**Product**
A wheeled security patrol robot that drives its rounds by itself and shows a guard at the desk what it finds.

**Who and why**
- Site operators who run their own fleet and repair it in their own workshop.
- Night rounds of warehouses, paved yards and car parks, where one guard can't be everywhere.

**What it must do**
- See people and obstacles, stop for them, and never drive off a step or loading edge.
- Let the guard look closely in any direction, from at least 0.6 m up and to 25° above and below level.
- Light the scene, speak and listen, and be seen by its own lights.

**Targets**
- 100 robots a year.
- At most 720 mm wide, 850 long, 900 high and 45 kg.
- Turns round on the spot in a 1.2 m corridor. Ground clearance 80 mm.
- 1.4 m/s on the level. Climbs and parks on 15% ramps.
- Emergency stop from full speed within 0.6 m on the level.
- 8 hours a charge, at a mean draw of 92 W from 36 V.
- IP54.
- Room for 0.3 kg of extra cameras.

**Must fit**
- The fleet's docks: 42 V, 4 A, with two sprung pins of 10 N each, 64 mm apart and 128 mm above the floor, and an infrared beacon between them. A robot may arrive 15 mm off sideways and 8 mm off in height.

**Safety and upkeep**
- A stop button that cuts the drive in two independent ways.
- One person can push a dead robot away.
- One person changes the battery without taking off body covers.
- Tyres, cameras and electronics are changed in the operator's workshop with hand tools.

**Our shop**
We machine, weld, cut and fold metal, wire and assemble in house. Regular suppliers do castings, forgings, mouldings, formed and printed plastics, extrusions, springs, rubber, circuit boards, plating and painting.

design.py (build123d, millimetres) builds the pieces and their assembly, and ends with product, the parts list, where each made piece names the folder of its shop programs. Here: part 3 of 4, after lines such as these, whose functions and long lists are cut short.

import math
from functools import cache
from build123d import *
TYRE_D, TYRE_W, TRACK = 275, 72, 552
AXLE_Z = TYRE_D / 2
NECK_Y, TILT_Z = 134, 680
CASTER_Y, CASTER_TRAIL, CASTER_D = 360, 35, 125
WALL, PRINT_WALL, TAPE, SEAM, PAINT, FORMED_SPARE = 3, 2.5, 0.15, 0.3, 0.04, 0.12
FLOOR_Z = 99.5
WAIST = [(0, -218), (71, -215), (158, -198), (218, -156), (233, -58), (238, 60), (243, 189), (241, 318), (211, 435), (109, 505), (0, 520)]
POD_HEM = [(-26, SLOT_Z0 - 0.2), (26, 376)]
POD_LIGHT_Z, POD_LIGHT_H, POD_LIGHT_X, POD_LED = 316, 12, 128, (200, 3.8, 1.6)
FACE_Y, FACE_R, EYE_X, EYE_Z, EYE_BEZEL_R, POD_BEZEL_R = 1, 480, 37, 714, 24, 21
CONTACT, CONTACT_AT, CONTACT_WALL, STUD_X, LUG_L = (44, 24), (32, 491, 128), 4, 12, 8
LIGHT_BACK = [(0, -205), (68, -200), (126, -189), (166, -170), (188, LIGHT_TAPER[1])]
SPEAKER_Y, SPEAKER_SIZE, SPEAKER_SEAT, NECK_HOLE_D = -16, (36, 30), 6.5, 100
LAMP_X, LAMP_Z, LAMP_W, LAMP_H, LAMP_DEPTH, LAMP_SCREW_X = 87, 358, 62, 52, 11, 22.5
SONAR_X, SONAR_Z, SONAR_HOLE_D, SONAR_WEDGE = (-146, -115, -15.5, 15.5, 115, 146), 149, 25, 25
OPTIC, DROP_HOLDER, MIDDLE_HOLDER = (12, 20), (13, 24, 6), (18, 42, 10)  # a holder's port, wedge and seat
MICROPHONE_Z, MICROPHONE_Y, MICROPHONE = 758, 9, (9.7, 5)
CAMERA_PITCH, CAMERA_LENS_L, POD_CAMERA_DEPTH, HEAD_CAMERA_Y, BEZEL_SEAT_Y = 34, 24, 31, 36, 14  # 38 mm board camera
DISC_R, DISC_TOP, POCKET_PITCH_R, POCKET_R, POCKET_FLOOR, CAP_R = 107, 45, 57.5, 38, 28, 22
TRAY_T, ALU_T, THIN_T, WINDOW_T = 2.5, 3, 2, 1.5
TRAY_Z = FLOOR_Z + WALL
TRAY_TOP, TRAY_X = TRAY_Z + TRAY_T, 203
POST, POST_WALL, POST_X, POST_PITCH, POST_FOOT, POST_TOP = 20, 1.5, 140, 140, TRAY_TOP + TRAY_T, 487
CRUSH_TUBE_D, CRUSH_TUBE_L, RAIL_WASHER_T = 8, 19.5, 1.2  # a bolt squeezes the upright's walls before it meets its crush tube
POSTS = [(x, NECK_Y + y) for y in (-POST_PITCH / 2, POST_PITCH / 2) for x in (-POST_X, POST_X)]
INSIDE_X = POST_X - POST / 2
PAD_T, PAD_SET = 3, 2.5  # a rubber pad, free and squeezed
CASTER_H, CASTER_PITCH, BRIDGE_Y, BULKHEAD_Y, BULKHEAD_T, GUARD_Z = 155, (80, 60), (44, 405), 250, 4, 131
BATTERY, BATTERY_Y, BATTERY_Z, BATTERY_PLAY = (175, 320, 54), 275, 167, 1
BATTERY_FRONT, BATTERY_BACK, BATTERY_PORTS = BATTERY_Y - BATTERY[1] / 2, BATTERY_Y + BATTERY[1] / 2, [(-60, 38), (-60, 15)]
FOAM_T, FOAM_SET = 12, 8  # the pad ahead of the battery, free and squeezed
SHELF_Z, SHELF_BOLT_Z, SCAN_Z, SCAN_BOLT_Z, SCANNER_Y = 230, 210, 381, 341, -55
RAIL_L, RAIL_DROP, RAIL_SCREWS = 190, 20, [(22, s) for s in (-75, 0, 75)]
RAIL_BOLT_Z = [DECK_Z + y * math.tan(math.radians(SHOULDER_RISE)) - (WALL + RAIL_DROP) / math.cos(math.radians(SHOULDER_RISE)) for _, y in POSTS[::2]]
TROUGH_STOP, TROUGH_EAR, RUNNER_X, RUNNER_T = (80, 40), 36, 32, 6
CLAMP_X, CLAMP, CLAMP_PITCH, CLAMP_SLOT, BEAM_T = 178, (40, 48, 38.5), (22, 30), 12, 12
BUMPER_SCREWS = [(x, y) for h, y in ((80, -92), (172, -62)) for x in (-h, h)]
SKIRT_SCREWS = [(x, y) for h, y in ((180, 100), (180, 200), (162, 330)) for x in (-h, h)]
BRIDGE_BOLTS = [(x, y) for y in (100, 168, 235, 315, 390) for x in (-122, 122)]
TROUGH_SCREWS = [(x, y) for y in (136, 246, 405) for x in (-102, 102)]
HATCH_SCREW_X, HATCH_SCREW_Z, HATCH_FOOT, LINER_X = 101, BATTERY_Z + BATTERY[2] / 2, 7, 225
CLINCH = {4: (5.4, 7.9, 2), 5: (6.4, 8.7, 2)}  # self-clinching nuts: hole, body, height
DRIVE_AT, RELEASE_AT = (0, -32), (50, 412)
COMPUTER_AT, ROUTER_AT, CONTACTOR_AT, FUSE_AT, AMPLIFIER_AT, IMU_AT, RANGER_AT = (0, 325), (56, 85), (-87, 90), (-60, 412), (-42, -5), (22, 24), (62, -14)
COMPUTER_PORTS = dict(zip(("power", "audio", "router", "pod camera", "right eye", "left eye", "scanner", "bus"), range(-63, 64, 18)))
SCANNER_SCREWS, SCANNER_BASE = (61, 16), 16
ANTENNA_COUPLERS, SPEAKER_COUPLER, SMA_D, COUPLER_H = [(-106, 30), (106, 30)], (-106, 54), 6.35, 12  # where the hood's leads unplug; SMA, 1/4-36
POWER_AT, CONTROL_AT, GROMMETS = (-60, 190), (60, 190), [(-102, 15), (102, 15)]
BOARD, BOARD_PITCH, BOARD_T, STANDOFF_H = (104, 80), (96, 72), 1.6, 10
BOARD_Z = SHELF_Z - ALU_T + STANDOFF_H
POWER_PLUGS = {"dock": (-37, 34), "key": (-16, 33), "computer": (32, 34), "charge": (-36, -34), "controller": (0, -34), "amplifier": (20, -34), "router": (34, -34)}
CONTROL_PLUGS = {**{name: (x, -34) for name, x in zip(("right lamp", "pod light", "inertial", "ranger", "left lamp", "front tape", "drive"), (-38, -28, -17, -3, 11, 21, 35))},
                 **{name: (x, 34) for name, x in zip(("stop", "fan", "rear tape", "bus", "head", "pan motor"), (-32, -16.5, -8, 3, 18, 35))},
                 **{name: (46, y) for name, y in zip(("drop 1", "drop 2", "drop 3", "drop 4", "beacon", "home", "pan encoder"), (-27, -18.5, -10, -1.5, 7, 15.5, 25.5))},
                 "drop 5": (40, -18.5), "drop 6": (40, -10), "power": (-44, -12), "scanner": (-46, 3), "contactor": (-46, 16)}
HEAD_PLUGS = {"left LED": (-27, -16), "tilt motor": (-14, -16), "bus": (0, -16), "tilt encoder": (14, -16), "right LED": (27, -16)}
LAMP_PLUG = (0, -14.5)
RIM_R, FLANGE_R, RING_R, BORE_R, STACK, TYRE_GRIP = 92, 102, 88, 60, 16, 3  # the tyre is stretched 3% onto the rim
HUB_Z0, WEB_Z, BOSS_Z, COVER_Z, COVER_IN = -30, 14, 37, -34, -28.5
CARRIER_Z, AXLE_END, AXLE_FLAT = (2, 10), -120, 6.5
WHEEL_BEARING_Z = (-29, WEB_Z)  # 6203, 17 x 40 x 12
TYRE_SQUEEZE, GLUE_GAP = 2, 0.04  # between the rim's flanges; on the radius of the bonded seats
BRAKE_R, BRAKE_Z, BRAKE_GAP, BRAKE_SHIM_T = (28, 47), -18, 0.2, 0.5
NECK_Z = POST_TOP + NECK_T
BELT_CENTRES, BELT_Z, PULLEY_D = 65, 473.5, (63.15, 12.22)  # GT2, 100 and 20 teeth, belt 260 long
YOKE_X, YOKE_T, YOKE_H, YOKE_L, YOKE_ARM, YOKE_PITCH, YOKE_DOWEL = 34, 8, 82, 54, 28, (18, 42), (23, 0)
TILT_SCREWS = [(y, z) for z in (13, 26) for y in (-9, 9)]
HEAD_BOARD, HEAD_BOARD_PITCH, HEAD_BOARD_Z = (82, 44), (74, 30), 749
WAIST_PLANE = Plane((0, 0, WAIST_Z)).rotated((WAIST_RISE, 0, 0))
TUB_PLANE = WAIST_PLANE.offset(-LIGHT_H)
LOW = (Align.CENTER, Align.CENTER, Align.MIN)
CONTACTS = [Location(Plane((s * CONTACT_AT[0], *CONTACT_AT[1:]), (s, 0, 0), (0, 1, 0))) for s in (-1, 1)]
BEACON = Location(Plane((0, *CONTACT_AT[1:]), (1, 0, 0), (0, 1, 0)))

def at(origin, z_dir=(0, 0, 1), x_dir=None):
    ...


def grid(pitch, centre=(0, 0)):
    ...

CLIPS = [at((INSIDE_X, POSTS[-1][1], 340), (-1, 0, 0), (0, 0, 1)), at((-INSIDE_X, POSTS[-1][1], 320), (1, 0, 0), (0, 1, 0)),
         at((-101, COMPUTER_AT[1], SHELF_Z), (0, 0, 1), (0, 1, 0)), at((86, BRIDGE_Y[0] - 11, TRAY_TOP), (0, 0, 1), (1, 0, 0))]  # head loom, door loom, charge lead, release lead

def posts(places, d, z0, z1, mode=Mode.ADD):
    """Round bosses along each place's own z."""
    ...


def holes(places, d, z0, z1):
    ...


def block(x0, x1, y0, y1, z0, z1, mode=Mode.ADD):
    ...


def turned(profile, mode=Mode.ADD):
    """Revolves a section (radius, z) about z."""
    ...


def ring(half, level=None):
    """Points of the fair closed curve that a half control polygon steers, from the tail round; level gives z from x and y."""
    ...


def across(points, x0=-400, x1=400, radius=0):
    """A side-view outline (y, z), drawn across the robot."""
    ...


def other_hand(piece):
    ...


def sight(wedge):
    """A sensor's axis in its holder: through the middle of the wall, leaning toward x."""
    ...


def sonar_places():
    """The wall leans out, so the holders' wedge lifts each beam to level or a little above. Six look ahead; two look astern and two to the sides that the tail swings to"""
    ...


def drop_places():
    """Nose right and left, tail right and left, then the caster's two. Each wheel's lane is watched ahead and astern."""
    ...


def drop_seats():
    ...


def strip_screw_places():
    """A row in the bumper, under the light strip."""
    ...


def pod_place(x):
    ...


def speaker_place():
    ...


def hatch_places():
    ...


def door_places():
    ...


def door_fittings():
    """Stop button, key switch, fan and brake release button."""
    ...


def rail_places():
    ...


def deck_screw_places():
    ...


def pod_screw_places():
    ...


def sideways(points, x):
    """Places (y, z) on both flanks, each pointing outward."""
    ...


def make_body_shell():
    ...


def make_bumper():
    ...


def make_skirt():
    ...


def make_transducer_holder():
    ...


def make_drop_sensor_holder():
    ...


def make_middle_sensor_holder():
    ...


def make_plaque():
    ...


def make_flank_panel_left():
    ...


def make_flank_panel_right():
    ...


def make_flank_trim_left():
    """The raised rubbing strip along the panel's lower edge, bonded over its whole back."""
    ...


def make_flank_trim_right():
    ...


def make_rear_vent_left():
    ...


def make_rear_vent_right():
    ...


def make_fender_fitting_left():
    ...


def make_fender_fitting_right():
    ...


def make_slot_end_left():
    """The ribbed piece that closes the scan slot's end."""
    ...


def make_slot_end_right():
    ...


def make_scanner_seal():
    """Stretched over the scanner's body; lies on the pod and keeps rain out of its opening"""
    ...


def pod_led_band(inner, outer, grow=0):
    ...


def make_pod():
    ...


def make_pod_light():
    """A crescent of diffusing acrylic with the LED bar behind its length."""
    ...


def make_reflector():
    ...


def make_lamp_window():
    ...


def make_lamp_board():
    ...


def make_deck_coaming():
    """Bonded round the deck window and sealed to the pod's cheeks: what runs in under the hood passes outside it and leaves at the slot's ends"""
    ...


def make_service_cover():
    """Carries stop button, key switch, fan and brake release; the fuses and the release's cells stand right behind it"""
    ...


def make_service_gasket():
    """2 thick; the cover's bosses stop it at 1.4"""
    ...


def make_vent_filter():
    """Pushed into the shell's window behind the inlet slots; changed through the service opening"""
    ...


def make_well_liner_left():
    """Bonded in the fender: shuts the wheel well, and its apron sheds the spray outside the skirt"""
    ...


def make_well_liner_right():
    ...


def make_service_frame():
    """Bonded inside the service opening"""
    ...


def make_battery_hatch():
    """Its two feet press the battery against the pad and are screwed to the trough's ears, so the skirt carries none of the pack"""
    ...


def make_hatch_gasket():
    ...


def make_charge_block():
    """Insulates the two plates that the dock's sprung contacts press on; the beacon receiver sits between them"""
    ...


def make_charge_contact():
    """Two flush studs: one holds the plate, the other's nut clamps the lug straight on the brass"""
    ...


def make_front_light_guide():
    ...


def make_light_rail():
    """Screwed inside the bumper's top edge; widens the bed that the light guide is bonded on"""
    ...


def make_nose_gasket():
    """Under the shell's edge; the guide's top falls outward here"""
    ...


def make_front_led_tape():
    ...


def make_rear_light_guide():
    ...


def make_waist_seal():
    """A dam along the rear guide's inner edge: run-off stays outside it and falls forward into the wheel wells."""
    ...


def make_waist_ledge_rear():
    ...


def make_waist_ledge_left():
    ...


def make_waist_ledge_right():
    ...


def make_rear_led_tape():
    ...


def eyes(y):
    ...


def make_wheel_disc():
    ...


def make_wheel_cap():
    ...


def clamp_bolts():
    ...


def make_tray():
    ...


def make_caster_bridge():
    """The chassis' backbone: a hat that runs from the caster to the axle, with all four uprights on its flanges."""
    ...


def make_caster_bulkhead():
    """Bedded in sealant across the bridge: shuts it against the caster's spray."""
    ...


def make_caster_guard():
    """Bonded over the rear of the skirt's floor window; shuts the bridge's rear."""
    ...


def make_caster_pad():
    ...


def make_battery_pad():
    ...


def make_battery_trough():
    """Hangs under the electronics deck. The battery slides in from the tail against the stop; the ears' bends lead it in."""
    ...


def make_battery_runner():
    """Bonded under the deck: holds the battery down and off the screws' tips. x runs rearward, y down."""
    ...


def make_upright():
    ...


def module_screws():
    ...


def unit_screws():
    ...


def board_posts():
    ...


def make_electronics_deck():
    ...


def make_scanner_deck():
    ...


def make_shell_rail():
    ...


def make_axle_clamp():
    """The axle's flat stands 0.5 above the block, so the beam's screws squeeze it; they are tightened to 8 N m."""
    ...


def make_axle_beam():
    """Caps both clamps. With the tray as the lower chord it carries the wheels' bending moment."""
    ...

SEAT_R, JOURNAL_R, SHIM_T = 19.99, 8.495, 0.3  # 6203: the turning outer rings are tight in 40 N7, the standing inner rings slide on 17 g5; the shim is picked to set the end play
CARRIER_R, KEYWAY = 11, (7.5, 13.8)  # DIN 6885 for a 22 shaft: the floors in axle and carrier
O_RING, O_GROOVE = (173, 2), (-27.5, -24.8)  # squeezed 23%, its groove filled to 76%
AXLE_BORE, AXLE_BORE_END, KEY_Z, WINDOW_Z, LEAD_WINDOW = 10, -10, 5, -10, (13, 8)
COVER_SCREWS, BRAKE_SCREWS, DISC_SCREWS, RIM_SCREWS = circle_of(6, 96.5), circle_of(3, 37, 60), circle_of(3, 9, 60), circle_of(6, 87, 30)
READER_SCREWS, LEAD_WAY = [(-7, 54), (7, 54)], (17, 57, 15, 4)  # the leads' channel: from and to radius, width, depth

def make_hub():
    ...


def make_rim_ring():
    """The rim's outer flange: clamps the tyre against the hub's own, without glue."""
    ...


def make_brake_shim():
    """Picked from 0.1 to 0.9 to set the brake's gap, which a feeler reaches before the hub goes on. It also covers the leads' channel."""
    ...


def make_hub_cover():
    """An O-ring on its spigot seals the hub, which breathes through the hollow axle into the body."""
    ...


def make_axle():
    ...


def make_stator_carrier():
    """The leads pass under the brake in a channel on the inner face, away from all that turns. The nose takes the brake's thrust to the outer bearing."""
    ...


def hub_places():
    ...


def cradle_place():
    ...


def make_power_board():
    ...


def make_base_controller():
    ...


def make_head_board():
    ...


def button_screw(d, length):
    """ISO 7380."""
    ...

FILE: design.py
@cache
def tapping_screw(d, length):
    with BuildPart() as p:
        turned([(0, -length), (0.1 * d, -length), (d / 2, 0.8 * d - length), (d / 2, 0), (0.95 * d, 0), (0.95 * d, 0.48 * d), (0.63 * d, 0.83 * d), (0, 0.83 * d)])
        with Locations((0, 0, 0.83 * d)):
            Box(d, 0.2 * d, 0.8 * d, mode=Mode.SUBTRACT)
            Box(0.2 * d, d, 0.8 * d, mode=Mode.SUBTRACT)
    return p.part


@cache
def lock_nut(d):
    """ISO 10511."""
    flats, body, high = {4: (7, 3.2, 5), 5: (8, 4.7, 6.2), 6: (10, 5.2, 7), 8: (13, 6.8, 9.2)}[d]
    with BuildPart() as p:
        with BuildSketch():
            RegularPolygon(flats / 2, 6, major_radius=False)
        extrude(amount=body)
        Cylinder(0.44 * flats, high, align=LOW)
        Hole(d / 2)
    return p.part


@cache
def clinch_nut(d):
    shank, body, high = CLINCH[d]
    return revolved([(d / 2, -0.9), (shank / 2, -0.9), (shank / 2, 0), (body / 2, 0), (body / 2, high), (d / 2, high)])


@cache
def sleeve(bore, outside, z0, z1):
    """Washers, standoffs, inserts, bearing rings; with no bore, pins and set screws."""
    with BuildPart() as p:
        turned([(bore / 2, z0), (outside / 2, z0), (outside / 2, z1), (bore / 2, z1)])
    return p.part


def revolved(profile):
    with BuildPart() as p:
        turned(profile)
    return p.part


def raceway(play):
    r = 5.5 + 2 * play
    return [(r, -3.9), (r, -2.2 - play), (r + 1, -2.2 - play), (r + 1, play - 0.6), (r, play - 0.6), (r, 1.1)]


def make_key():
    with BuildPart() as p:
        with BuildSketch(Plane((KEYWAY[0], 0, KEY_Z), (0, 0, 1), (1, 0, 0))):
            SlotOverall(10, 6)
        extrude(amount=6)
    return p.part


def make_hub_seal():
    with BuildPart() as p:
        Torus(sum(O_RING) / 2, O_RING[1] / 2)
    return p.part


def make_lead_grommet():
    """A round sleeve, as it sits in the axle's window."""
    with BuildPart() as p:
        with BuildSketch(Plane((AXLE_BORE / 2, 0, WINDOW_Z), (0, 0, 1), (1, 0, 0))):
            SlotOverall(*(size + 0.3 for size in LEAD_WINDOW))
            SlotOverall(*(size - 1 for size in LEAD_WINDOW), mode=Mode.SUBTRACT)
        extrude(amount=8)
    return p.part


def make_lug():
    """A ring terminal with its barrel bent up."""
    with BuildPart() as p:
        with BuildSketch():
            Circle(4)
            with Locations((LUG_L / 2, 0)):
                SlotCenterToCenter(LUG_L, 4)
            Circle(2.15, mode=Mode.SUBTRACT)
        extrude(amount=0.8)
        posts([(LUG_L, 0)], 4, 0, 9)
    return p.part


def make_tube_insert():
    with BuildPart() as p:
        with BuildSketch():
            RectangleRounded(POST - 2 * POST_WALL, POST - 2 * POST_WALL, 1)
            Circle(3, mode=Mode.SUBTRACT)
        extrude(amount=-15)
    return p.part



def tyre_section(inset):
    r, w, step = TYRE_D / 2 - inset, TYRE_W / 2, WEB_Z + 4 + TYRE_SQUEEZE
    with BuildSketch(Plane.XZ) as s:
        with BuildLine():
            Polyline((r - 9, w), (DISC_R + 4, w), (DISC_R + 1, w - 3), (DISC_R + 1, step), (RIM_R - TYRE_GRIP, step), (RIM_R - TYRE_GRIP, HUB_Z0 + 12),
                     (FLANGE_R + 0.5, HUB_Z0 + 12), (FLANGE_R + 0.5, 3 - w), (FLANGE_R + 4, -w), (r - 9, -w))
            ThreePointArc((r - 9, -w), (r, 0), (r - 9, w))
        make_face()
        fillet(s.vertices().group_by(Axis.X)[-1], 6)
    return s.sketch


def make_tyre():
    with BuildPart(mode=Mode.PRIVATE) as groove:
        with BuildSketch(Plane.YZ.offset(120)):
            for s, lead in ((1, 0), (-1, 20)):
                SlotArc(Edge.make_three_point_arc((lead - 28, 6 * s), (lead - 8, 16 * s), (lead + 7, 37 * s)), 2)
        extrude(amount=20, dir=(1, 0, 0))
        revolve(tyre_section(2), Axis.Z, mode=Mode.SUBTRACT)
    with BuildPart() as p:
        revolve(tyre_section(0), Axis.Z)
        with PolarLocations(0, 20):
            add(groove.part, mode=Mode.SUBTRACT)
    return p.part


def make_stator():
    with BuildPart() as p:
        with BuildSketch():
            Circle(66)
            with PolarLocations(73, 27):
                Rectangle(16, 7)
            with PolarLocations(80.2, 27):
                Rectangle(1.6, 16)
            Circle(BORE_R, mode=Mode.SUBTRACT)
        extrude(amount=STACK / 2, both=True)
        with PolarLocations(72.7, 27):  # coils
            Box(12, 14, STACK + 8)
    return p.part


def make_magnet_ring():
    with BuildPart() as p:
        with BuildSketch():
            Circle(RING_R)
            Circle(RING_R - 3.5, mode=Mode.SUBTRACT)
            with PolarLocations(RING_R - 4.5, 30):
                Rectangle(3, 15)
        extrude(amount=STACK / 2, both=True)
    return p.part


def brake_half(bore, z0, z1):
    with BuildPart() as p:
        turned([(bore / 2, z0), (BRAKE_R[1], z0), (BRAKE_R[1], z1), (bore / 2, z1)])
        holes(BRAKE_SCREWS, 4, z0, z1)
    return p.part


def make_wheel_reader():
    with BuildPart() as p:
        block(-11, 11, 49.5, 58, COVER_IN + 3.5, CARRIER_Z[0])
        holes(READER_SCREWS, 3, -5, CARRIER_Z[0])
    return p.part


def make_caster_plate():
    with BuildPart() as p:
        with BuildSketch(Plane.XY.offset(CASTER_H)):
            RectangleRounded(104, 84, 8)
        extrude(amount=-4)
        posts([(0, 0)], 68, CASTER_H - 12, CASTER_H - 4)
        posts([(0, 0)], 16, CASTER_H - 22, CASTER_H - 12)
        posts([(0, 0)], 30, CASTER_H - 24, CASTER_H - 20.2)
        holes(grid(CASTER_PITCH), 9, 0, CASTER_H)
    return p.part


def make_caster_fork():
    axle = [at((0, CASTER_TRAIL, CASTER_D / 2), (1, 0, 0))]
    with BuildPart() as p:
        posts([(0, 0)], 72, CASTER_H - 20.1, CASTER_H - 12.1)
        holes([(0, 0)], 16.1, 100, CASTER_H)
        for x in (-23, 20):
            add(across([(-26, CASTER_H - 18), (CASTER_TRAIL - 12, 50), (CASTER_TRAIL + 14, 50), (27, CASTER_H - 18)], x, x + 3, 1))
        posts(axle, 12, -27, 27)
    return p.part


def make_caster_wheel():
    with BuildPart() as p:
        Cylinder(CASTER_D / 2, 32)
        fillet(p.edges().filter_by(GeomType.CIRCLE), 8)
        holes([(0, 0)], 92, 6, 16)
        holes([(0, 0)], 92, -16, -6)
        Cylinder(18, 39.6)
        Hole(6.05)
    return p.part


def boxed_unit(size, pitch, d, sockets=(), fins=0):
    """A cased unit on a flange with screw holes. A socket is (x, y, z, turn): a keyed shroud on a wall."""
    length, width, high = size
    with BuildPart() as p:
        with BuildSketch():
            RectangleRounded(max(length, pitch[0] + 10), max(width, pitch[1] + 10), 3)
        extrude(amount=3)
        with BuildSketch():
            RectangleRounded(length, width, 3)
        extrude(amount=high)
        holes(grid(pitch), d, 0, 3)
        if fins:
            with Locations((0, 0, high)), GridLocations(length / (fins + 1), 0, fins, 1):
                Box(length / (fins + 1) - 3, width, 16, mode=Mode.SUBTRACT)
        for x, y, z, turn in sockets:
            with Locations(Pos(x, y, z) * Rot(0, 0, turn)):
                block(-1, 5, -7, 7, -5, 5)
                block(0, 5, -5.5, 5.5, -3.8, 3.8, Mode.SUBTRACT)
                block(0, 5, -1, 1, 3, 5, Mode.SUBTRACT)
    return p.part


def make_battery():
    """Handle, XT60 socket and XT30 charge port are on its rear end."""
    back = BATTERY[1] / 2
    with BuildPart() as p:
        Box(*BATTERY, align=LOW)
        fillet(p.edges(), 6)
        with BuildSketch(Plane.XY.offset(BATTERY[2] / 2)), Locations((0, back)):
            RectangleRounded(92, 72, 12)
            RectangleRounded(78, 58, 5, mode=Mode.SUBTRACT)
        extrude(amount=6, both=True)
        for (x, z), (wide, high) in zip(BATTERY_PORTS, ((18, 8), (12, 6))):
            with Locations(at((x, back, z), (0, 1, 0), (1, 0, 0))):
                Box(wide + 4, high + 4, 6, align=LOW)
                Box(wide, high, 6, align=LOW, mode=Mode.SUBTRACT)
    return p.part


def make_scanner():
    with BuildPart() as p:
        turned([(0, 0), (35, 0), (35, SCANNER_BASE), (28, SCANNER_BASE), (28, 23), (27, 24), (27, 33), (28, 34), (28, 36), (27, 37), (0, 37)])
        holes(grid(SCANNER_SCREWS), 3.4, 0, SCANNER_BASE)
        block(-5, 5, 12, 18, 0, 4, Mode.SUBTRACT)  # socket
    return p.part


def make_camera():
    with BuildPart() as p:
        block(-19, 19, -19, 19, -BOARD_T, 0)
        block(-8, 8, -8, 8, 0, 10)
        turned([(0, 10), (7, 10), (7, CAMERA_LENS_L), (5, CAMERA_LENS_L), (4, CAMERA_LENS_L - 1), (0, CAMERA_LENS_L - 0.3)])
        block(-6, 6, -4, 4, -6, -BOARD_T)
        holes(grid((CAMERA_PITCH, CAMERA_PITCH)), 2.4, -BOARD_T, 0)
    return p.part


def make_fan():
    with BuildPart() as p:
        with BuildSketch():
            RectangleRounded(60, 60, 4)
            Circle(28.5, mode=Mode.SUBTRACT)
            Circle(13)
        extrude(amount=-10)
        with Locations((0, 0, -5)), PolarLocations(20.5, 7):
            Box(17.5, 11, 1, rotation=(40, 0, 0))
        holes(grid((50, 50)), 4, -10, 0)
    return p.part


def make_pan_motor():
    with BuildPart() as p:
        Box(42, 42, 40, align=LOW)
        chamfer(p.edges().filter_by(Axis.Z), 4)
        posts([(0, 0)], 22, -2, 0)
        holes(grid((31, 31)), 3, 0, 5)
        holes([(0, 0)], 5.1, -2, 36)
        holes([(0, 0)], 26, 7.9, 32.1)
        block(-8, 8, 21, 27, 28, 38)
    return p.part


def pulley(d, bore, hub):
    with BuildPart() as p:
        turned([(bore / 2, -9.5), (hub / 2, -9.5), (hub / 2, -1.5), (d / 2 + 2, -1.5), (d / 2 + 2, -0.5), (d / 2, -0.5), (d / 2, 6.5), (d / 2 + 2, 6.5), (d / 2 + 2, 7.5), (bore / 2, 7.5)])
        holes([at((0, 0, -5.5), (-1, 0, 0))], 4, 0, hub)
    return p.part


def make_belt():
    with BuildPart() as p:
        with BuildSketch():
            for grow, mode in ((1.2, Mode.ADD), (0, Mode.SUBTRACT)):
                big, small = (d / 2 + grow for d in PULLEY_D)
                sin = (big - small) / BELT_CENTRES
                cos = math.sqrt(1 - sin * sin)
                with BuildLine():
                    a = ThreePointArc((big * cos, big * sin), (0, -big), (-big * cos, big * sin))
                    b = ThreePointArc((small * cos, BELT_CENTRES + small * sin), (0, BELT_CENTRES + small), (-small * cos, BELT_CENTRES + small * sin))
                    Line(a @ 0, b @ 0)
                    Line(a @ 1, b @ 1)
                make_face(mode=mode)
        extrude(amount=6, dir=(0, 0, 1))
    return p.part


def make_pan_locknut():
    with BuildPart() as p:
        turned([(15, 0), (22.5, 0), (22.5, 7), (19, 9), (15, 9)])
        with PolarLocations(22.5, 4, 45):
            Box(4, 5, 20, mode=Mode.SUBTRACT)
    return p.part


def make_neck_sensor():
    with BuildPart() as p:
        Box(12, 14, 8, align=LOW)
        holes([(0, 0)], 3, 0, 5.5)
    return p.part


def make_tilt_gearmotor():
    """About the tilt axis: x up, z from the yoke's arm inward is negative."""
    with BuildPart() as p:
        block(-15, 32, -16, 16, -25, 0)
        posts([at((32, 0, -12.5), (1, 0, 0))], 24.4, 0, 30)
        holes([(0, 0)], 12.1, -25, 0)
        holes([(0, 0)], 22, -16.6, -8.4)
        holes([(z, y) for y, z in TILT_SCREWS], 3, -6, 0)
    return p.part


def d_bored(profile):
    """A hollow output with the tilt shaft's D."""
    with BuildPart() as p:
        turned(profile)
        block(3.51, 4.2, -2.5, 2.5, profile[0][1], profile[-1][1])
    return p.part


def make_tilt_encoder():
    with BuildPart() as p:
        block(-13, 18, -14, 14, -9, 0)
        holes([(0, 0)], 12.1, -9, 0)
        holes([(0, 0)], 20, -6.1, -2.9)
        holes([(z, y) for y, z in TILT_SCREWS[:2]], 3, -6, 0)
    return p.part


def make_loom_clip():
    """A nylon loop on an adhesive foot; the loom runs along x, 10 above the foot."""
    with BuildPart() as p:
        block(-8, 8, -8, 8, 0, 3)
        posts([at((0, 0, 10), (1, 0, 0))], 15, -4, 4)
        holes([at((0, 0, 10), (1, 0, 0))], 11, -4, 4)
    return p.part


def coupler(d):
    """A bulkhead coupler with a socket at each end."""
    return revolved([(0, -COUPLER_H), (d / 2, -COUPLER_H), (d / 2, 0), (d / 2 + 2, 0), (d / 2 + 2, 2), (d / 2, 2), (d / 2, COUPLER_H), (0, COUPLER_H)])


def coupler_nut(d, flats):
    with BuildPart() as p:
        with BuildSketch():
            RegularPolygon(flats / 2, 6, major_radius=False)
            Circle(d / 2, mode=Mode.SUBTRACT)
        extrude(amount=-2)
    return p.part


def flat_unit(length, width, high):
    with BuildPart() as p:
        Box(length, width, high, align=LOW)
    return p.part


# ======== Looms

def cable(d, *through, finish="black rubber"):
    """Points are (x, y, z) on the chassis, or (body, x, y, z). One jacket holds all the cores of its plug."""
    return {"d": d, "finish": finish, "through": [[p[0] if len(p) > 3 else "chassis", [round(v, 2) for v in p[-3:]]] for p in through]}


def behind(place, depth, x=0, y=0):
    return tuple((place * Pos(x, y, -depth)).position)


def plug(centre, place, rise=24):
    """A lead's last run, down into a board's socket."""
    return [(centre[0] + place[0], centre[1] + place[1], BOARD_Z + BOARD_T + z) for z in (rise, 0.5)]


def to_power(name):
    return plug(POWER_AT, POWER_PLUGS[name])

def to_control(name):
    return plug(CONTROL_AT, CONTROL_PLUGS[name])


def to_unit(centre, x, y, z, run=16):
    """A lead's last run, along y into a socket in a unit's wall."""
    return [(centre[0] + x, centre[1] + y + math.copysign(out, y), SHELF_Z + z) for out in (run, 0.5)]


def to_side(centre, x, y, z, run=10):
    """A lead's last run, along x into a socket in a unit's wall."""
    return [(centre[0] + x + math.copysign(out, x), centre[1] + y, SHELF_Z + z) for out in (run, 0.5)]


def to_battery(port, run):
    x, z = BATTERY_PORTS[port]
    return [(x, BATTERY_BACK + out, BATTERY_Z + z) for out in (run, 0.5)]


def to_computer(name):
    x = COMPUTER_PORTS[name]
    return [(x, 215, 288), *to_unit(COMPUTER_AT, x, -63, 32)]


def to_coupler(place, side):
    """A lead's last run into a coupler in the scanner deck, from above (1) or below (-1)."""
    return [(*place, SCAN_Z + side * (COUPLER_H + out)) for out in (22, 0.2)]


def grommet(side, x, y):
    """Upward through the deck: power on the right (0), signals on the left (1)."""
    return [(GROMMETS[side][0] + x, GROMMETS[side][1] + y, SHELF_Z + z) for z in (-14, 10)]


def power_loom():
    red = {"finish": "red rubber"}
    return [
        cable(7, *to_battery(0, 12)[::-1], (-58, 466, 212), (-55, 474, 230), (-51, 466, 249), *to_unit(FUSE_AT, 11, 11, 26, 24), **red),
        cable(7, *to_side(FUSE_AT, -20, 0, 12, 12)[::-1], (-111, 404, 242), (-119, 384, 243), (-119, 320, 246), (-119, 230, 250), (-117, 175, 260), (-103, 145, 270),
              *to_unit(CONTACTOR_AT, -9, 21, 42, 10), **red),
        cable(7, (-40, -72.5, 123), (-40, -86, 123), (-50, -109, 131), (-74, -110, 150), (-96, -60, 168), (-106, 0, 184), *grommet(0, -4, -1), (-101, 26, 265), *to_unit(CONTACTOR_AT, 0, -21, 42), **red),
        cable(4, *to_battery(1, 10)[::-1], (-66, 459, 192), (-73, 464, 216), (-72, 456, 237), *to_unit(FUSE_AT, -11, 11, 12, 18), **red),
        cable(4, *to_side(FUSE_AT, -20, 0, 26, 8)[::-1], (-99, 405, 255), (-103, 390, 251), (-101, 365, 243), *(behind(CLIPS[2], -10, x) for x in (12, -12)),
              (-104, 280, 249), (-111, 236, 277), (-108, 196, 288), (-97, 165, 280), *to_power("charge"), **red),
        cable(4, *to_power("computer")[::-1], (-36, 208, 282), (-54, 208, 282), (-63, 228, 266), *to_computer("power")[1:], **red),
        cable(3, *to_power("router")[::-1], (-12, 160, 276), (10, 154, 262), *to_unit(ROUTER_AT, -38, 38, 18, 12), **red),
        cable(3, *to_power("amplifier")[::-1], (-36, 135, 290), (-20, 60, 294), (-22, -30, 272), (-36, -50, 252), *to_unit(AMPLIFIER_AT, 0, -20, 9, 12), **red),
        cable(4, *to_power("controller")[::-1], (-48, 162, 286), (-4, 173, 286), *to_control("power"), **red),
        cable(2.5, *to_unit(CONTACTOR_AT, 9, 21, 42)[::-1], (-60, 165, 294), (-4, 198, 284), *to_control("contactor")),
        cable(4, *to_unit(ROUTER_AT, -20, 38, 18, 10)[::-1], (30, 148, 268), (0, 170, 300), *to_computer("router"), finish="blue rubber"),
        cable(3, *to_unit(AMPLIFIER_AT, -3, 20, 9, 10)[::-1], (-50, 48, 254), (-52, 90, 296), (-46, 170, 304), *to_computer("audio")),
        cable(3, *to_control("bus")[::-1], (74, 216, 284), (94, 222, 276), (88, 236, 264), (70, 241, 262), *to_unit(COMPUTER_AT, COMPUTER_PORTS["bus"], -63, 32, 10))]


def wheel_loom(side):
    """Six leads side by side through the axle's bore and window; five go on through the carrier's channel. Places in the wheel's own frame."""
    wheel = sideways([(0, AXLE_Z)], TRACK / 2)[side > 0]
    in_channel = lambda u, v, y: [(13, v, WINDOW_Z - u), (18, v, -8 - 0.8 * u), (21, (v + y) / 2, -2.8 - 0.5 * u), (24, y, 2.4), (29.5, y, 4.5), (37, y, 4.5), (45, y, 4.5)]
    to_coil = lambda y: [(51, y, 2.4), (54, y, -3), (57, y, -8.5), (62.5, y, -10.6), (66.6, y, -10.6)]
    leads = [*((2.2, -1.3, y, colour, in_channel(-1.3, y, y) + to_coil(y)) for y, colour in ((-2.3, "yellow"), (0, "green"), (2.3, "blue"))),
             (2, 1.3, -2.3, "black", in_channel(1.3, -2.3, -4.6) + to_coil(-4.6)),
             (2, 1.3, 0, "red", [(21, 0, -11.3), (BRAKE_R[0] - 0.2, 0, -11.3)]),
             (2, 1.3, 2.3, "grey", [*in_channel(1.3, 2.3, 4.6), (51, 4.8, 2.2), (54, 8, -2.6), (53.5, 15, -5), (48, 26, -5), (37, 40, -5), (22, 52, -5), (11.2, 53.5, -5)])]
    return [cable(d, *((side * x, -18 - side * v, 123 + u) for x in (65.5, 84)),
                  *(behind(wheel, -z, x, y) for x, y, z in [*((u, v, z) for z in (AXLE_END - 14, AXLE_END + 10, -60, -32, -19 - u)), (2.7 + 0.7 * u, v, -12.7 - 0.7 * u), (10, v, WINDOW_Z - u), *tail]),
                  finish=f"{colour} rubber") for d, u, v, colour, tail in leads]


def from_sonar(k):
    return [behind(sonar_places()[k] * sight(SONAR_WEDGE), depth) for depth in (13.2, 28)]


def from_drop(k):
    return [behind(drop_seats()[k], OPTIC[1] + out) for out in (0.2, 12)]


def front_loom():
    lamp = lambda s: [behind(pod_place(s * LAMP_X), LAMP_DEPTH + BOARD_T + out, *LAMP_PLUG) for out in (0.3, 16)]
    front_tape = tuple(TUB_PLANE.from_local_coords((0, LIGHT_BACK[0][1] + 2.2, 9)))
    return [
        *(cable(2.5, *from_sonar(k), (0.5 * x + 27, -95, 200), *to_unit(RANGER_AT, 3 * (k // 2) - 11, -19, 11.5 + 3 * (k % 2))) for k, x in enumerate(SONAR_X)),
        cable(3, *to_unit(RANGER_AT, 0, 19, 13, 8)[::-1], (64, 26, 260), (64, 60, 286), (60, 135, 286), *to_control("ranger")),
        cable(3, *to_unit(IMU_AT, 0, -15, 9, 10)[::-1], (22, -14, 254), (26, 10, 280), (44, 135, 286), *to_control("inertial")),
        cable(3, (40, -72.5, 123), (40, -84, 123), (52, -96, 140), (80, -50, 168), (96, 4, 190), *grommet(1, -4, -3), (97, 35, 280), (96, 135, 286), *to_control("drive")),
        *(cable(2.5, *from_drop(k), (60 + 15 * v, -60, 172), (104, 6 + v, 192), *grommet(1, 4, v), (110, 38 + v, 280), (110, 142 + 2 * v, 286), *to_control(f"drop {k + 1}")) for k, v in enumerate((-3, 3))),
        cable(2.5, *from_drop(4), (8, -106, 156), (56, -60, 180), (100, 6, 194), *grommet(1, 0, 0), (103, 38, 283), (102, 148, 290), *to_control("drop 5")),
        cable(2.5, front_tape, (2, -180, 192), (60, -60, 186), (92, 8, 196), *grommet(1, -4, 3), (92, 42, 280), (85, 135, 286), *to_control("front tape")),
        *(cable(3, *lamp(s), (s * 78, -46, 337), (s * 66, -10, 308), (48 + s * 22, 130, 296), *to_control(f"{side} lamp")) for s, side in ((-1, "right"), (1, "left"))),
        cable(1.6, (30, -110.7, 314.2), (30, -104, 318.9), (30, -94, 324), (30, -80, 320), (32, -20, 300), (36, 135, 290), *to_control("pod light")),
        cable(3.5, *(behind(pod_place(0), POD_CAMERA_DEPTH + out) for out in (6.2, 20)), (-8, 0, 318), (-9, 170, 308), *to_computer("pod camera")),
        cable(3.5, (0, SCANNER_Y + 15, SCAN_Z + 3.5), (0, SCANNER_Y + 15, SCAN_Z - 12), (20, -10, 330), (42, 170, 308), *to_computer("scanner")),
        cable(2.5, (-3.2, SCANNER_Y + 15, SCAN_Z + 3.5), (-3.2, SCANNER_Y + 15, SCAN_Z - 12), (-18, -10, 330), (12, 160, 300), *to_control("scanner"), finish="red rubber")]


def hood_loom():
    """The hood's three leads hang in service loops. It clears the spindle at a lift of 134 and can rise 200, where a hand reaches the couplers."""
    speaker = [behind(speaker_place(), depth) for depth in (SPEAKER_SEAT + 18.2, 38)]
    loop = [(95, -14.8, 424), (92, 4, 426), (84, 20, 412), (80, 24, 380), (76, 24, 345), (60, 25, 329), (44, 26, 345), (46, 30, 385), (62, 36, 424), (88, 35, 436)]
    sides = list(zip((-1, 1), ANTENNA_COUPLERS, ([(-88, 28, 322), (-30, 24, 308), (36, 19, 306)], [(98, 22, 320)])))
    return [
        cable(3, *speaker, (-8, 30, 410), (-10, 42, 370), (-11, 45, 348), (-26, 47, 333), (-41, 49, 348), (-46, 50, 400), (-66, 52, 432), (-92, 54, 436), *to_coupler(SPEAKER_COUPLER, 1)),
        cable(3, *to_coupler(SPEAKER_COUPLER, -1)[::-1], (-88, 52, 322), (-34, 48, 296), (-16, 44, 270), (-28, 38, 244), *to_unit(AMPLIFIER_AT, 3, 20, 9, 10)),
        *(cable(2, *((s * x, y, z) for x, y, z in loop), *to_coupler(place, 1)) for s, place, _ in sides),
        *(cable(2, *to_coupler(place, -1)[::-1], *way, (68 + s * 10, 18, 285), (68 + s * 10, 22, 256), *to_unit(ROUTER_AT, 12 + s * 10, -38, 18, 10)) for s, place, way in sides)]


def rear_loom():
    """The service cover's leads hang in bows, so that it comes far enough off to unplug them."""
    stop, key, fan, release = door_fittings()
    clip = lambda z: [behind(CLIPS[1], -10, x, z) for x in (-12, 12)]
    rear_tape = tuple(TUB_PLANE.from_local_coords((0, ring(WAIST)[0].Y - 23.2, 9)))
    return [
        cable(4, *to_side(FUSE_AT, -20, 0, 40, 8)[::-1], (-101, 401, 274), (-98, 372, 296), (-60, 315, 340), (5, 295, 354), (74, 320, 386), (54, 362, 407),
              behind(key, 58, 4), behind(key, 38.2, 4), finish="red rubber"),
        cable(3, *to_side(RELEASE_AT, 28, 11, 40)[::-1], (106, 412, 282), (108, 370, 330), (84, 366, 372), behind(release, 42, 2), behind(release, 17.7, 2), finish="red rubber"),
        cable(3, behind(release, 17.7, -2), behind(release, 48, -2), (88, 356, 370), (128, 345, 310), (142, 320, 240), (140, 270, 170), (117, 220, 140), (117, 150, 134), (118, 70, 124),
              (114, 41, 117), *(behind(CLIPS[3], -10, x) for x in (12, -12)), (22, 33, 121), (4, 27, 123), (0, 17, 123), (0, DRIVE_AT[1] + 40.5, 123), finish="red rubber"),
        *(cable(2.5, *from_sonar(6 + k), *way, *to_unit(RANGER_AT, 6.5 + 3 * (k // 2), -19, 11.5 + 3 * (k % 2))) for k, way in enumerate(
            [(s * x, 370, 182), (s * (x + 20), 240, 182), (s * (x + 20), 40, 182), (40 + s * 70, x - 210, 205), (70 + 6 * s, x - 212, 228)] for s in (-1, 1) for x in (140, 144))),
        cable(2.5, *from_drop(2), (-132, 365, 166), (-150, 335, 210), (-130, 300, 285), (-60, 270, 296), (70, 255, 302), (112, 205, 290), *to_control("drop 3")),
        cable(2.5, *from_drop(3), (132, 365, 166), (152, 335, 210), (136, 280, 275), (117, 215, 288), *to_control("drop 4")),
        cable(2.5, *from_drop(5), (116, 408, 168), (124, 370, 178), (136, 335, 214), (123, 280, 270), (102, 232, 276), (97, 196, 282), *to_control("drop 6")),
        cable(2.5, behind(BEACON, OPTIC[1] - 0.8), (0, 467, 130), (6, 458, 140), (70, 430, 148), (116, 405, 150), (127, 365, 160), (147, 335, 210), (132, 280, 275), (114, 222, 284), *to_control("beacon")),
        cable(4, *to_power("key")[::-1], (-84, 198, 290), (-102, 176, 308), *clip(-2.5), (-78, 276, 326), (8, 285, 346), (82, 318, 382), (62, 366, 404), behind(key, 58, -4), behind(key, 38.2, -4), finish="red rubber"),
        cable(5, behind(stop, 38.2), behind(stop, 54), (-32, 364, 414), (-60, 354, 394), (-88, 349, 358), (-62, 333, 318), (0, 297, 310), (22, 248, 304), *to_control("stop"), finish="yellow rubber"),
        cable(2.5, behind(fan, 22.2), behind(fan, 36), (40, 405, 345), (100, 385, 325), (95, 320, 310), (38, 245, 300), *to_control("fan")),
        cable(2.5, rear_tape, (2, 470, 254), (10, 400, 296), (52, 248, 292), *to_control("rear tape")),
        *(cable(2.6, *(behind(contact, depth, LUG_L - STUD_X) for depth in (9.2, 17)), (13 * v - 3, 461, 137), (-60, 432 + 2 * v, 146), (-118 + v, 402, 148), (-128 + v, 355, 158),
                (-142 + v, 320, 215), (-118 + v, 275, 278), (-98 + v, 242, 282),
                *plug(POWER_AT, (POWER_PLUGS["dock"][0] + v, POWER_PLUGS["dock"][1])), finish=f"{colour} rubber") for contact, v, colour in zip(CONTACTS, (-2, 2), ("red", "black"))),
        cable(4, (0, 226.2, 524), (0, 238, 524), (8, 256, 500), (70, 240, 350), *to_control("pan motor")),
        *(cable(2.5, (x, NECK_Y + 7.2, 455), (x, NECK_Y + 18, 455), (x + 14, 168, 435), (100, y, 320), *to_control(name)) for x, y, name in ((31, 204, "pan encoder"), (46, 192, "home")))]


def head_loom():
    board = cradle_place() * Pos(0, HEAD_BOARD_Z - TILT_Z, STANDOFF_H + BOARD_T)
    to_head = lambda name: [("head", *behind(board, -out, *HEAD_PLUGS[name])) for out in (14, 0.5)]

    def up_the_neck(x, y):
        """From the clip, by a slack bow, through the spindle and forward of the tilt shaft."""
        return [*(behind(CLIPS[0], x - 10, z, y) for z in (-12, 12)), (95 + x, 190 + y, 385 + x), (25 + x, 146 + y, 395 + x), *((x, NECK_Y + y, z) for z in (428, 460)),
                *(("neck", x, NECK_Y + y, z) for z in (560, 610, 634)), ("neck", x - 3, NECK_Y - 14 + y, 656 + y), ("neck", x - 6, NECK_Y - 26 + y, 684)]

    return [
        cable(4, *to_control("head")[::-1], (108, 212, 300), *up_the_neck(0, 2.5), ("head", -3, 107, 716), ("head", -1, 96, 732), *to_head("bus")),
        *(cable(3.5, *to_computer(f"{side} eye")[:0:-1], (30 + 9 * s, 222, 278), (100 + 2 * s, 204, 302), *up_the_neck(2.1 * s, -1.3), ("head", 9 * s - 4, 94, 699),
                ("head", 23 * s, 91, 705), ("head", 35 * s, 97, 718), ("head", 39 * s, 93, 733),  # over the shield's edge
                ("head", 39 * s, 79, 733), ("head", s * EYE_X, 69, 719), ("head", s * EYE_X, 57, EYE_Z), ("head", s * EYE_X, HEAD_CAMERA_Y + 6.2, EYE_Z)) for s, side in ((-1, "right"), (1, "left"))),
        cable(2.5, ("neck", 13.5, NECK_Y - 12.4, 738), ("neck", 19, NECK_Y - 22, 740), ("neck", 38, NECK_Y - 22, 750),  # bows, for the tilt
              ("head", 48, 101, 756), ("head", 36, 92, 755), ("head", 19, 91, 741), *to_head("tilt motor")),
        cable(2.5, ("neck", -21.5, NECK_Y, 698.2), ("neck", -21.5, NECK_Y - 2, 714), ("neck", -30, NECK_Y - 6, 740),
              ("head", -38, 112, 756), ("head", -24, 97, 750), ("head", -15, 90, 737), *to_head("tilt encoder")),
        *(cable(1.6, *(("head", s * x, y, z) for x, y, z in ((84.2, 92, 683), (78, 92, 684), (72, 93, 694), (62, 96, 724), (46, 96, 742), (31, 90, 739))), *to_head(f"{side} LED")) for s, side in ((-1, "right"), (1, "left"))),
        cable(1.6, *(("head", *p) for p in ((0, MICROPHONE_Y + MICROPHONE[1] + 0.2, MICROPHONE_Z), (0, 26, MICROPHONE_Z), (6, 42, 742), (18, 42, 718), (EYE_X - 6.2, 40, EYE_Z))))]


def on(frames, points, z=0, flip=False):
    """Places at points (x, y) of each frame, at height z; flipped ones point down."""
    return [frame * Pos(x, y, z) * Rot(180 * flip, 0, 0) for frame in frames for x, y in points]


def each(piece, places):
    return [place * piece for place in places]


if __name__ == "__main__":
    here, middle, over = [Location()], [(0, 0)], Rot(180, 0, 0)
    wheels = sideways([(0, AXLE_Z)], TRACK / 2)  # right, left
    neck, caster = Pos(0, NECK_Y), Pos(0, CASTER_Y)
    pan_motor = neck * Pos(0, BELT_CENTRES)
    arms, hubs = sideways([(NECK_Y, TILT_Z)], YOKE_X), hub_places()
    lamps, pod_eye = [pod_place(x) for x in (-LAMP_X, LAMP_X)], pod_place(0)
    cameras = [*eyes(HEAD_CAMERA_Y), pod_eye * Pos(0, 0, -POD_CAMERA_DEPTH)]
    stop, key, fan, release = door_fittings()
    sonars, drops = [place * sight(SONAR_WEDGE) for place in sonar_places()], drop_seats()
    head_board = cradle_place() * Pos(0, HEAD_BOARD_Z - TILT_Z)
    front_y, rear_y = (y for _, y in POSTS[::2])
    post_bolts = [(front_y, SHELF_BOLT_Z, 0, ALU_T), (rear_y, SHELF_BOLT_Z, 0, ALU_T), (front_y, SCAN_BOLT_Z, 0, ALU_T),
                  (front_y, RAIL_BOLT_Z[0], ALU_T, ALU_T), (rear_y, RAIL_BOLT_Z[1], ALU_T, RAIL_WASHER_T)]  # y, z, what is clamped outside and inside the upright
    tilt_screws = [(z, y) for y, z in TILT_SCREWS]
    assembly = Compound(children=[
        Pos(0, 0, TRAY_Z) * make_tray(),  # Tray-1
        Pos(0, 0, TRAY_TOP) * make_caster_bridge(),  # Caster bridge-1
        *each(button_screw(6, 16), on(here, BRIDGE_BOLTS, TRAY_Z, True)),  # Bridge bolt
        *each(lock_nut(6), on(here, BRIDGE_BOLTS, TRAY_TOP + TRAY_T)),  # Bridge nut
        at((0, BULKHEAD_Y, TRAY_TOP), (0, -1, 0), (1, 0, 0)) * make_caster_bulkhead(),  # Caster bulkhead-1
        Pos() * make_caster_guard(),  # Caster guard-1
        caster * Pos(0, 0, CASTER_H) * make_caster_pad(),  # Caster pad-1
        *each(sleeve(8.4, 14, 0, PAD_SET), on([caster], grid(CASTER_PITCH), CASTER_H)),  # Caster spacer
        caster * make_caster_plate(),  # Caster plate-1
        caster * make_caster_fork(),  # Caster fork-1
        caster * at((0, CASTER_TRAIL, CASTER_D / 2), (1, 0, 0)) * make_caster_wheel(),  # Caster wheel-1
        *each(sleeve(0, 8, 0, 20), on([caster], grid(CASTER_PITCH), CASTER_H + PAD_SET + TRAY_T, True)),  # Caster stud
        *each(lock_nut(8), on([caster], grid(CASTER_PITCH), CASTER_H - 4, True)),  # Caster nut
        *each(make_upright(), on(here, POSTS, POST_FOOT)),  # Upright
        *each(make_tube_insert(), on(here, POSTS, POST_FOOT, True) + on(here, POSTS, POST_TOP)),  # Tube insert
        *each(button_screw(6, 16), on(here, POSTS, TRAY_Z, True) + on(here, POSTS, NECK_Z)),  # Upright screw
        *each(button_screw(5, 35), [p for y, z, t, _ in post_bolts for p in sideways([(y, z)], INSIDE_X + POST + t)]),  # Deck bolt
        *each(sleeve(5.3, CRUSH_TUBE_D, 0, CRUSH_TUBE_L), [p for y, z, *_ in post_bolts for p in sideways([(y, z)], INSIDE_X)]),  # Deck spacer
        *each(sleeve(5.3, 15, -RAIL_WASHER_T, 0), sideways([(rear_y, RAIL_BOLT_Z[1])], INSIDE_X)),  # Rail washer
        *each(lock_nut(5), [p * over for y, z, _, t in post_bolts for p in sideways([(y, z)], INSIDE_X - t)]),  # Deck nut
        *each(make_axle_clamp(), on([Rot(0, 0, 180), Location()], [(CLAMP_X, 0)], TRAY_TOP)),  # Axle clamp
        Pos(0, 0, AXLE_Z + AXLE_FLAT) * make_axle_beam(),  # Axle beam-1
        *each(button_screw(8, 50), on(here, clamp_bolts(), TRAY_Z, True)),  # Clamp screw
        Pos(0, 0, SHELF_Z) * make_electronics_deck(),  # Electronics deck-1
        Pos(0, 0, SCAN_Z) * make_scanner_deck(),  # Scanner deck-1
        *each(make_shell_rail(), rail_places()),  # Shell rail
        *each(clinch_nut(4), on(here, BUMPER_SCREWS + SKIRT_SCREWS, TRAY_TOP) + on(here, grid((144, 60), DRIVE_AT), TRAY_Z, True)),  # Tray nut
        *each(clinch_nut(4), on(here, unit_screws(), SHELF_Z - ALU_T, True)),  # Unit nut
        *each(clinch_nut(4), on(rail_places(), RAIL_SCREWS, -ALU_T, True)),  # Rail nut
        *each(clinch_nut(4), on(here, TROUGH_SCREWS, SHELF_Z - ALU_T - THIN_T, True)),  # Trough nut
        *each(clinch_nut(5), on(hatch_places(), middle, -THIN_T, True)),  # Hatch nut

        *each(make_axle(), wheels),  # Axle
        *each(make_key(), wheels),  # Key
        *each(make_lead_grommet(), wheels),  # Lead grommet
        *each(revolved([(4.2, -1.5), (6.3, -1.5), (6.3, 0), (5.15, 0), (5.15, 8), (4.2, 8)]), on(wheels, middle, AXLE_END)),  # Axle grommet
        *each(make_stator_carrier(), wheels),  # Stator carrier
        *each(make_stator(), wheels),  # Stator
        *each(make_magnet_ring(), wheels),  # Magnet ring
        *each(make_brake_shim(), on(wheels, middle, CARRIER_Z[0] - BRAKE_SHIM_T)),  # Brake shim
        *each(brake_half(2 * BRAKE_R[0], BRAKE_Z, CARRIER_Z[0] - BRAKE_SHIM_T), wheels),  # Brake body
        *each(brake_half(50.2, COVER_IN, BRAKE_Z - BRAKE_GAP), wheels),  # Brake rotor
        *each(button_screw(4, 16), on(wheels, BRAKE_SCREWS, CARRIER_Z[1])),  # Brake screw
        *each(sleeve(4.5, 7, 0, 1), on(wheels, BRAKE_SCREWS, COVER_Z, True)),  # Sealing washer
        *each(button_screw(4, 16), on(wheels, BRAKE_SCREWS, COVER_Z - 1, True)),  # Brake rotor screw
        *each(make_wheel_reader(), wheels),  # Wheel encoder
        *each(button_screw(3, 14), on(wheels, READER_SCREWS, CARRIER_Z[1])),  # Wheel encoder screw
        *each(sleeve(99, 116, COVER_IN, COVER_IN + 2.5), wheels),  # Wheel encoder ring
        *each(sleeve(17, 24.4, 0, 12), [w * Pos(0, 0, z) for w in wheels for z in WHEEL_BEARING_Z]),  # Wheel bearing inner
        *each(sleeve(24.6, 40, 0, 12), [w * Pos(0, 0, z) for w in wheels for z in WHEEL_BEARING_Z]),  # Wheel bearing outer
        *each(revolved([(8.2, -37), (15.1, -37), (15.1, -30), (13.5, -30), (13.5, -35), (10, -35), (10, -32), (7.8, -32)]), wheels),  # Axle seal
        *each(sleeve(33, 39.8, WEB_Z + 12, WEB_Z + 12 + SHIM_T), wheels),  # Bearing shim
        *each(sleeve(16, 27, -67, -57), wheels),  # Axle bush
        *each(make_hub(), wheels),  # Hub
        *each(make_hub_cover(), wheels),  # Hub cover
        *each(make_hub_seal(), on(wheels, middle, sum(O_GROOVE) / 2)),  # Hub O-ring
        *each(button_screw(5, 14), on(wheels, COVER_SCREWS, COVER_Z, True)),  # Hub screw
        *each(make_tyre(), wheels),  # Tyre
        *each(make_rim_ring(), on(wheels, middle, WEB_Z + 4)),  # Rim ring
        *each(button_screw(3, 8), on(wheels, RIM_SCREWS, WEB_Z + 4 + ALU_T)),  # Rim screw
        *each(make_wheel_disc(), wheels),  # Wheel disc
        *each(button_screw(3, 8), on(wheels, DISC_SCREWS, BOSS_Z + PRINT_WALL)),  # Disc screw
        *each(make_wheel_cap(), wheels),  # Wheel cap

        Pos() * make_battery_trough(),  # Battery trough-1
        *each(button_screw(4, 8), on(here, TROUGH_SCREWS, SHELF_Z)),  # Trough screw
        *each(make_battery_runner(), [at((s * RUNNER_X + RUNNER_T / 2, BATTERY_Y, SHELF_Z - ALU_T), (-1, 0, 0), (0, 1, 0)) for s in (-1, 1)]),  # Battery runner
        Pos() * make_hatch_gasket(),  # Hatch gasket-1
        Pos() * make_battery_hatch(),  # Battery hatch-1
        *each(button_screw(5, 12), on(hatch_places(), middle, HATCH_FOOT)),  # Hatch screw
        at((0, BATTERY_FRONT - FOAM_SET, BATTERY_Z + TROUGH_STOP[1] / 2 + 2), (0, 1, 0), (1, 0, 0)) * make_battery_pad(),  # Battery pad-1
        Pos(0, BATTERY_Y, BATTERY_Z) * make_battery(),  # Battery-1
        Pos(*DRIVE_AT, TRAY_TOP) * boxed_unit((130, 80, 36), (144, 60), 4.5, [(-65, 14, 18, 180), (65, 14, 18, 0), (-40, -40, 18, -90), (40, -40, 18, -90), (0, 40, 18, 90)], 10),  # Motor drive-1
        *each(button_screw(4, 8), on(here, grid((144, 60), DRIVE_AT), TRAY_TOP + 3)),  # Drive screw
        Pos(*COMPUTER_AT, SHELF_Z) * boxed_unit((154, 126, 52), (168, 100), 4.5, [(x, -63, 32, -90) for x in COMPUTER_PORTS.values()], 14),  # Computer-1
        Pos(*ROUTER_AT, SHELF_Z) * boxed_unit((96, 76, 26), (110, 0), 4.5, [(-38, 38, 18, 90), (-20, 38, 18, 90), (2, -38, 18, -90), (22, -38, 18, -90)]),  # Router-1
        Pos(*CONTACTOR_AT, SHELF_Z) * boxed_unit((40, 42, 50), (54, 0), 4.5, [(0, -21, 42, -90), (-9, 21, 42, 90), (9, 21, 42, 90)]),  # Contactor-1
        Pos(*FUSE_AT, SHELF_Z) * boxed_unit((40, 22, 48), (0, 32), 3.4, [(11, 11, 26, 90), (-11, 11, 12, 90), *((-20, 0, z, 180) for z in (12, 26, 40))]),  # Fuse holder-1
        Pos(*RELEASE_AT, SHELF_Z) * boxed_unit((56, 40, 54), (66, 0), 3.4, [(28, 11, 40, 0)]),  # Release battery-1
        Pos(*AMPLIFIER_AT, SHELF_Z) * boxed_unit((52, 40, 16), (62, 0), 3.4, [(0, 20, 9, 90), (0, -20, 9, -90)]),  # Amplifier-1
        Pos(*IMU_AT, SHELF_Z) * boxed_unit((30, 30, 16), (40, 0), 3.4, [(0, -15, 9, -90)]),  # Inertial sensor-1
        Pos(*RANGER_AT, SHELF_Z) * boxed_unit((36, 38, 20), (46, 0), 3.4, [(-8, -19, 13, -90), (8, -19, 13, -90), (0, 19, 13, 90)]),  # Ultrasonic controller-1
        *each(button_screw(4, 8), on(here, unit_screws(), SHELF_Z + 3)),  # Unit screw
        *each(button_screw(3, 8), on(here, module_screws(), SHELF_Z + 3)),  # Module screw
        *each(sleeve(3, 4.2, 0, STANDOFF_H), on(here, board_posts(), SHELF_Z - ALU_T) + on([head_board], grid(HEAD_BOARD_PITCH))),  # Standoff
        Pos(*POWER_AT, BOARD_Z) * make_power_board(),  # Power board-1
        Pos(*CONTROL_AT, BOARD_Z) * make_base_controller(),  # Base controller-1
        head_board * Pos(0, 0, STANDOFF_H) * make_head_board(),  # Head board-1
        *each(button_screw(3, 8), on(here, board_posts(), BOARD_Z + BOARD_T) + on([head_board], grid(HEAD_BOARD_PITCH), STANDOFF_H + BOARD_T)),  # Board screw
        *each(revolved([(10, -5), (15, -5), (15, -3), (12, -3), (12, 0), (15, 0), (15, 2), (10, 2)]), on(here, GROMMETS, SHELF_Z)),  # Grommet
        Pos(0, SCANNER_Y, SCAN_Z) * make_scanner(),  # Laser scanner-1
        *each(button_screw(3, 20), on(here, grid(SCANNER_SCREWS, (0, SCANNER_Y)), SCAN_Z + SCANNER_BASE)),  # Scanner screw
        Pos(0, SCANNER_Y, POD_HEM[0][1] - 0.3) * make_scanner_seal(),  # Scanner seal-1
        *each(make_loom_clip(), CLIPS),  # Loom clip
        *each(coupler(SMA_D), on(here, ANTENNA_COUPLERS, SCAN_Z)),  # Antenna coupler
        *each(coupler_nut(SMA_D, 8), on(here, ANTENNA_COUPLERS, SCAN_Z - ALU_T)),  # Antenna coupler nut
        Pos(*SPEAKER_COUPLER, SCAN_Z) * coupler(8),  # Audio coupler-1
        Pos(*SPEAKER_COUPLER, SCAN_Z - ALU_T) * coupler_nut(8, 10),  # Audio coupler nut-1

        Pos() * make_bumper(),  # Bumper-1
        Pos() * make_skirt(),  # Skirt-1
        *each(sleeve(4, 10, -1.5, 0), on(here, BUMPER_SCREWS + SKIRT_SCREWS, FLOOR_Z - 1.3, True)),  # Floor washer
        *each(button_screw(4, 10), on(here, BUMPER_SCREWS + SKIRT_SCREWS, FLOOR_Z - 1.3, True)),  # Floor screw
        *each(make_transducer_holder(), sonar_places()),  # Transducer holder
        *each(sleeve(15.7, 18.9, -13, -3), sonars),  # Transducer sleeve
        *each(revolved([(0, -13), (8, -13), (8, -1), (6.5, -1), (6, -2), (2, -2), (0, -1)]), sonars),  # Ultrasonic transducer
        *each(make_drop_sensor_holder(), drop_places()[:4]),  # Drop sensor holder
        *each(make_middle_sensor_holder(), drop_places()[4:]),  # Middle sensor holder
        *each(sleeve(0, OPTIC[0], -OPTIC[1], 0), drops),  # Drop sensor
        Pos() * make_light_rail(),  # Light rail-1
        *each(tapping_screw(2.9, 9.5), on(strip_screw_places(), middle, FORMED_SPARE)),  # Strip screw
        TUB_PLANE.location * make_front_light_guide(),  # Front light guide-1
        TUB_PLANE.location * make_front_led_tape(),  # Front LED tape-1
        WAIST_PLANE.location * make_nose_gasket(),  # Nose gasket-1
        TUB_PLANE.location * make_rear_light_guide(),  # Rear light guide-1
        TUB_PLANE.location * Pos(0, 0, 5) * make_rear_led_tape(),  # Rear LED tape-1
        WAIST_PLANE.location * make_waist_seal(),  # Waist seal-1
        Pos() * make_charge_block(),  # Charge block-1
        *each(make_charge_contact(), CONTACTS),  # Charge contact
        *each(sleeve(0, 4, 0, 12), on(CONTACTS, grid((2 * STUD_X, 0)), THIN_T, True)),  # Contact stud
        *each(make_lug(), on(CONTACTS, [(-STUD_X, 0)], 0, True)),  # Contact lug
        *each(lock_nut(4), on(CONTACTS, [(-STUD_X, 0)], -0.8, True) + on(CONTACTS, [(STUD_X, 0)], -CONTACT_WALL, True)),  # Contact nut
        BEACON * Pos(0, 0, 1) * sleeve(0, OPTIC[0], -OPTIC[1], 0),  # Beacon receiver-1

        Pos() * make_body_shell(),  # Body shell-1
        *each(sleeve(4, 10, -1.5, 0), on(deck_screw_places(), middle, 1.3)),  # Shell washer
        *each(button_screw(4, 10), on(deck_screw_places(), middle, 1.3)),  # Shell screw
        Pos() * make_deck_coaming(),  # Deck coaming-1
        Pos() * make_plaque(),  # Plaque-1
        Pos() * make_flank_panel_left(),  # Flank panel left-1
        Pos() * make_flank_panel_right(),  # Flank panel right-1
        Pos() * make_flank_trim_left(),  # Flank trim left-1
        Pos() * make_flank_trim_right(),  # Flank trim right-1
        Pos() * make_rear_vent_left(),  # Rear vent left-1
        Pos() * make_rear_vent_right(),  # Rear vent right-1
        Pos() * make_fender_fitting_left(),  # Fender fitting left-1
        Pos() * make_fender_fitting_right(),  # Fender fitting right-1
        Pos() * make_slot_end_left(),  # Slot end left-1
        Pos() * make_slot_end_right(),  # Slot end right-1
        Pos() * make_well_liner_left(),  # Well liner left-1

        Pos() * make_well_liner_right(),  # Well liner right-1
        WAIST_PLANE.location * make_waist_ledge_rear(),  # Waist ledge rear-1
        WAIST_PLANE.location * make_waist_ledge_left(),  # Waist ledge left-1
        WAIST_PLANE.location * make_waist_ledge_right(),  # Waist ledge right-1
        Pos() * make_vent_filter(),  # Vent filter left-1
        Pos() * other_hand(make_vent_filter()),  # Vent filter right-1
        Pos() * make_service_gasket(),  # Service gasket-1
        fan * sleeve(0, 58.5, -8, -3),  # Outlet filter-1
        Pos() * make_service_frame(),  # Service frame-1
        *each(sleeve(4, 5, -6, 0), on(door_places(), middle, -3)),  # Service insert
        Pos() * make_service_cover(),  # Service cover-1
        *each(button_screw(4, 16), on(door_places(), middle, 7)),  # Service screw
        stop * Pos(0, 0, 4) * revolved([(0, -42), (11, -42), (11, 0), (15, 0), (15, 5), (10, 7), (10, 14), (20, 15), (19, 22), (12, 26), (0, 27)]),  # Stop button-1
        key * Pos(0, 0, 4) * revolved([(0, -42), (11, -42), (11, 0), (14.5, 0), (13, 5), (7, 5), (7, 7), (0, 7)]),  # Main switch-1
        *each(sleeve(22, 30, -9.5, -4.5), on([stop, key], middle, 4)),  # Panel nut
        release * Pos(0, 0, 4.5) * revolved([(0, -22), (6, -22), (6, 0), (9, 0), (8, 2.5), (5, 2.5), (4.5, 4.5), (0, 5)]),  # Release button-1
        release * Pos(0, 0, 4.5) * sleeve(12, 16, -7, -4),  # Release nut-1
        fan * Pos(0, 0, -12) * make_fan(),  # Fan-1
        *each(tapping_screw(3.5, 19), on([fan], grid((50, 50)), -22, True)),  # Fan screw

        Pos() * make_pod(),  # Pod-1
        *each(tapping_screw(3.5, 13), on(pod_screw_places(), middle, -WALL, True)),  # Pod screw
        Pos() * make_pod_light(),  # Pod light-1
        Pos() * pod_led_band(-POD_LED[2] - 0.1, -0.1),  # Pod LED bar-1
        *each(make_reflector(), lamps),  # Reflector
        *each(make_lamp_window(), on(lamps, middle, -0.5)),  # Lamp window
        *each(make_lamp_board(), on(lamps, middle, -LAMP_DEPTH - BOARD_T)),  # Lamp board
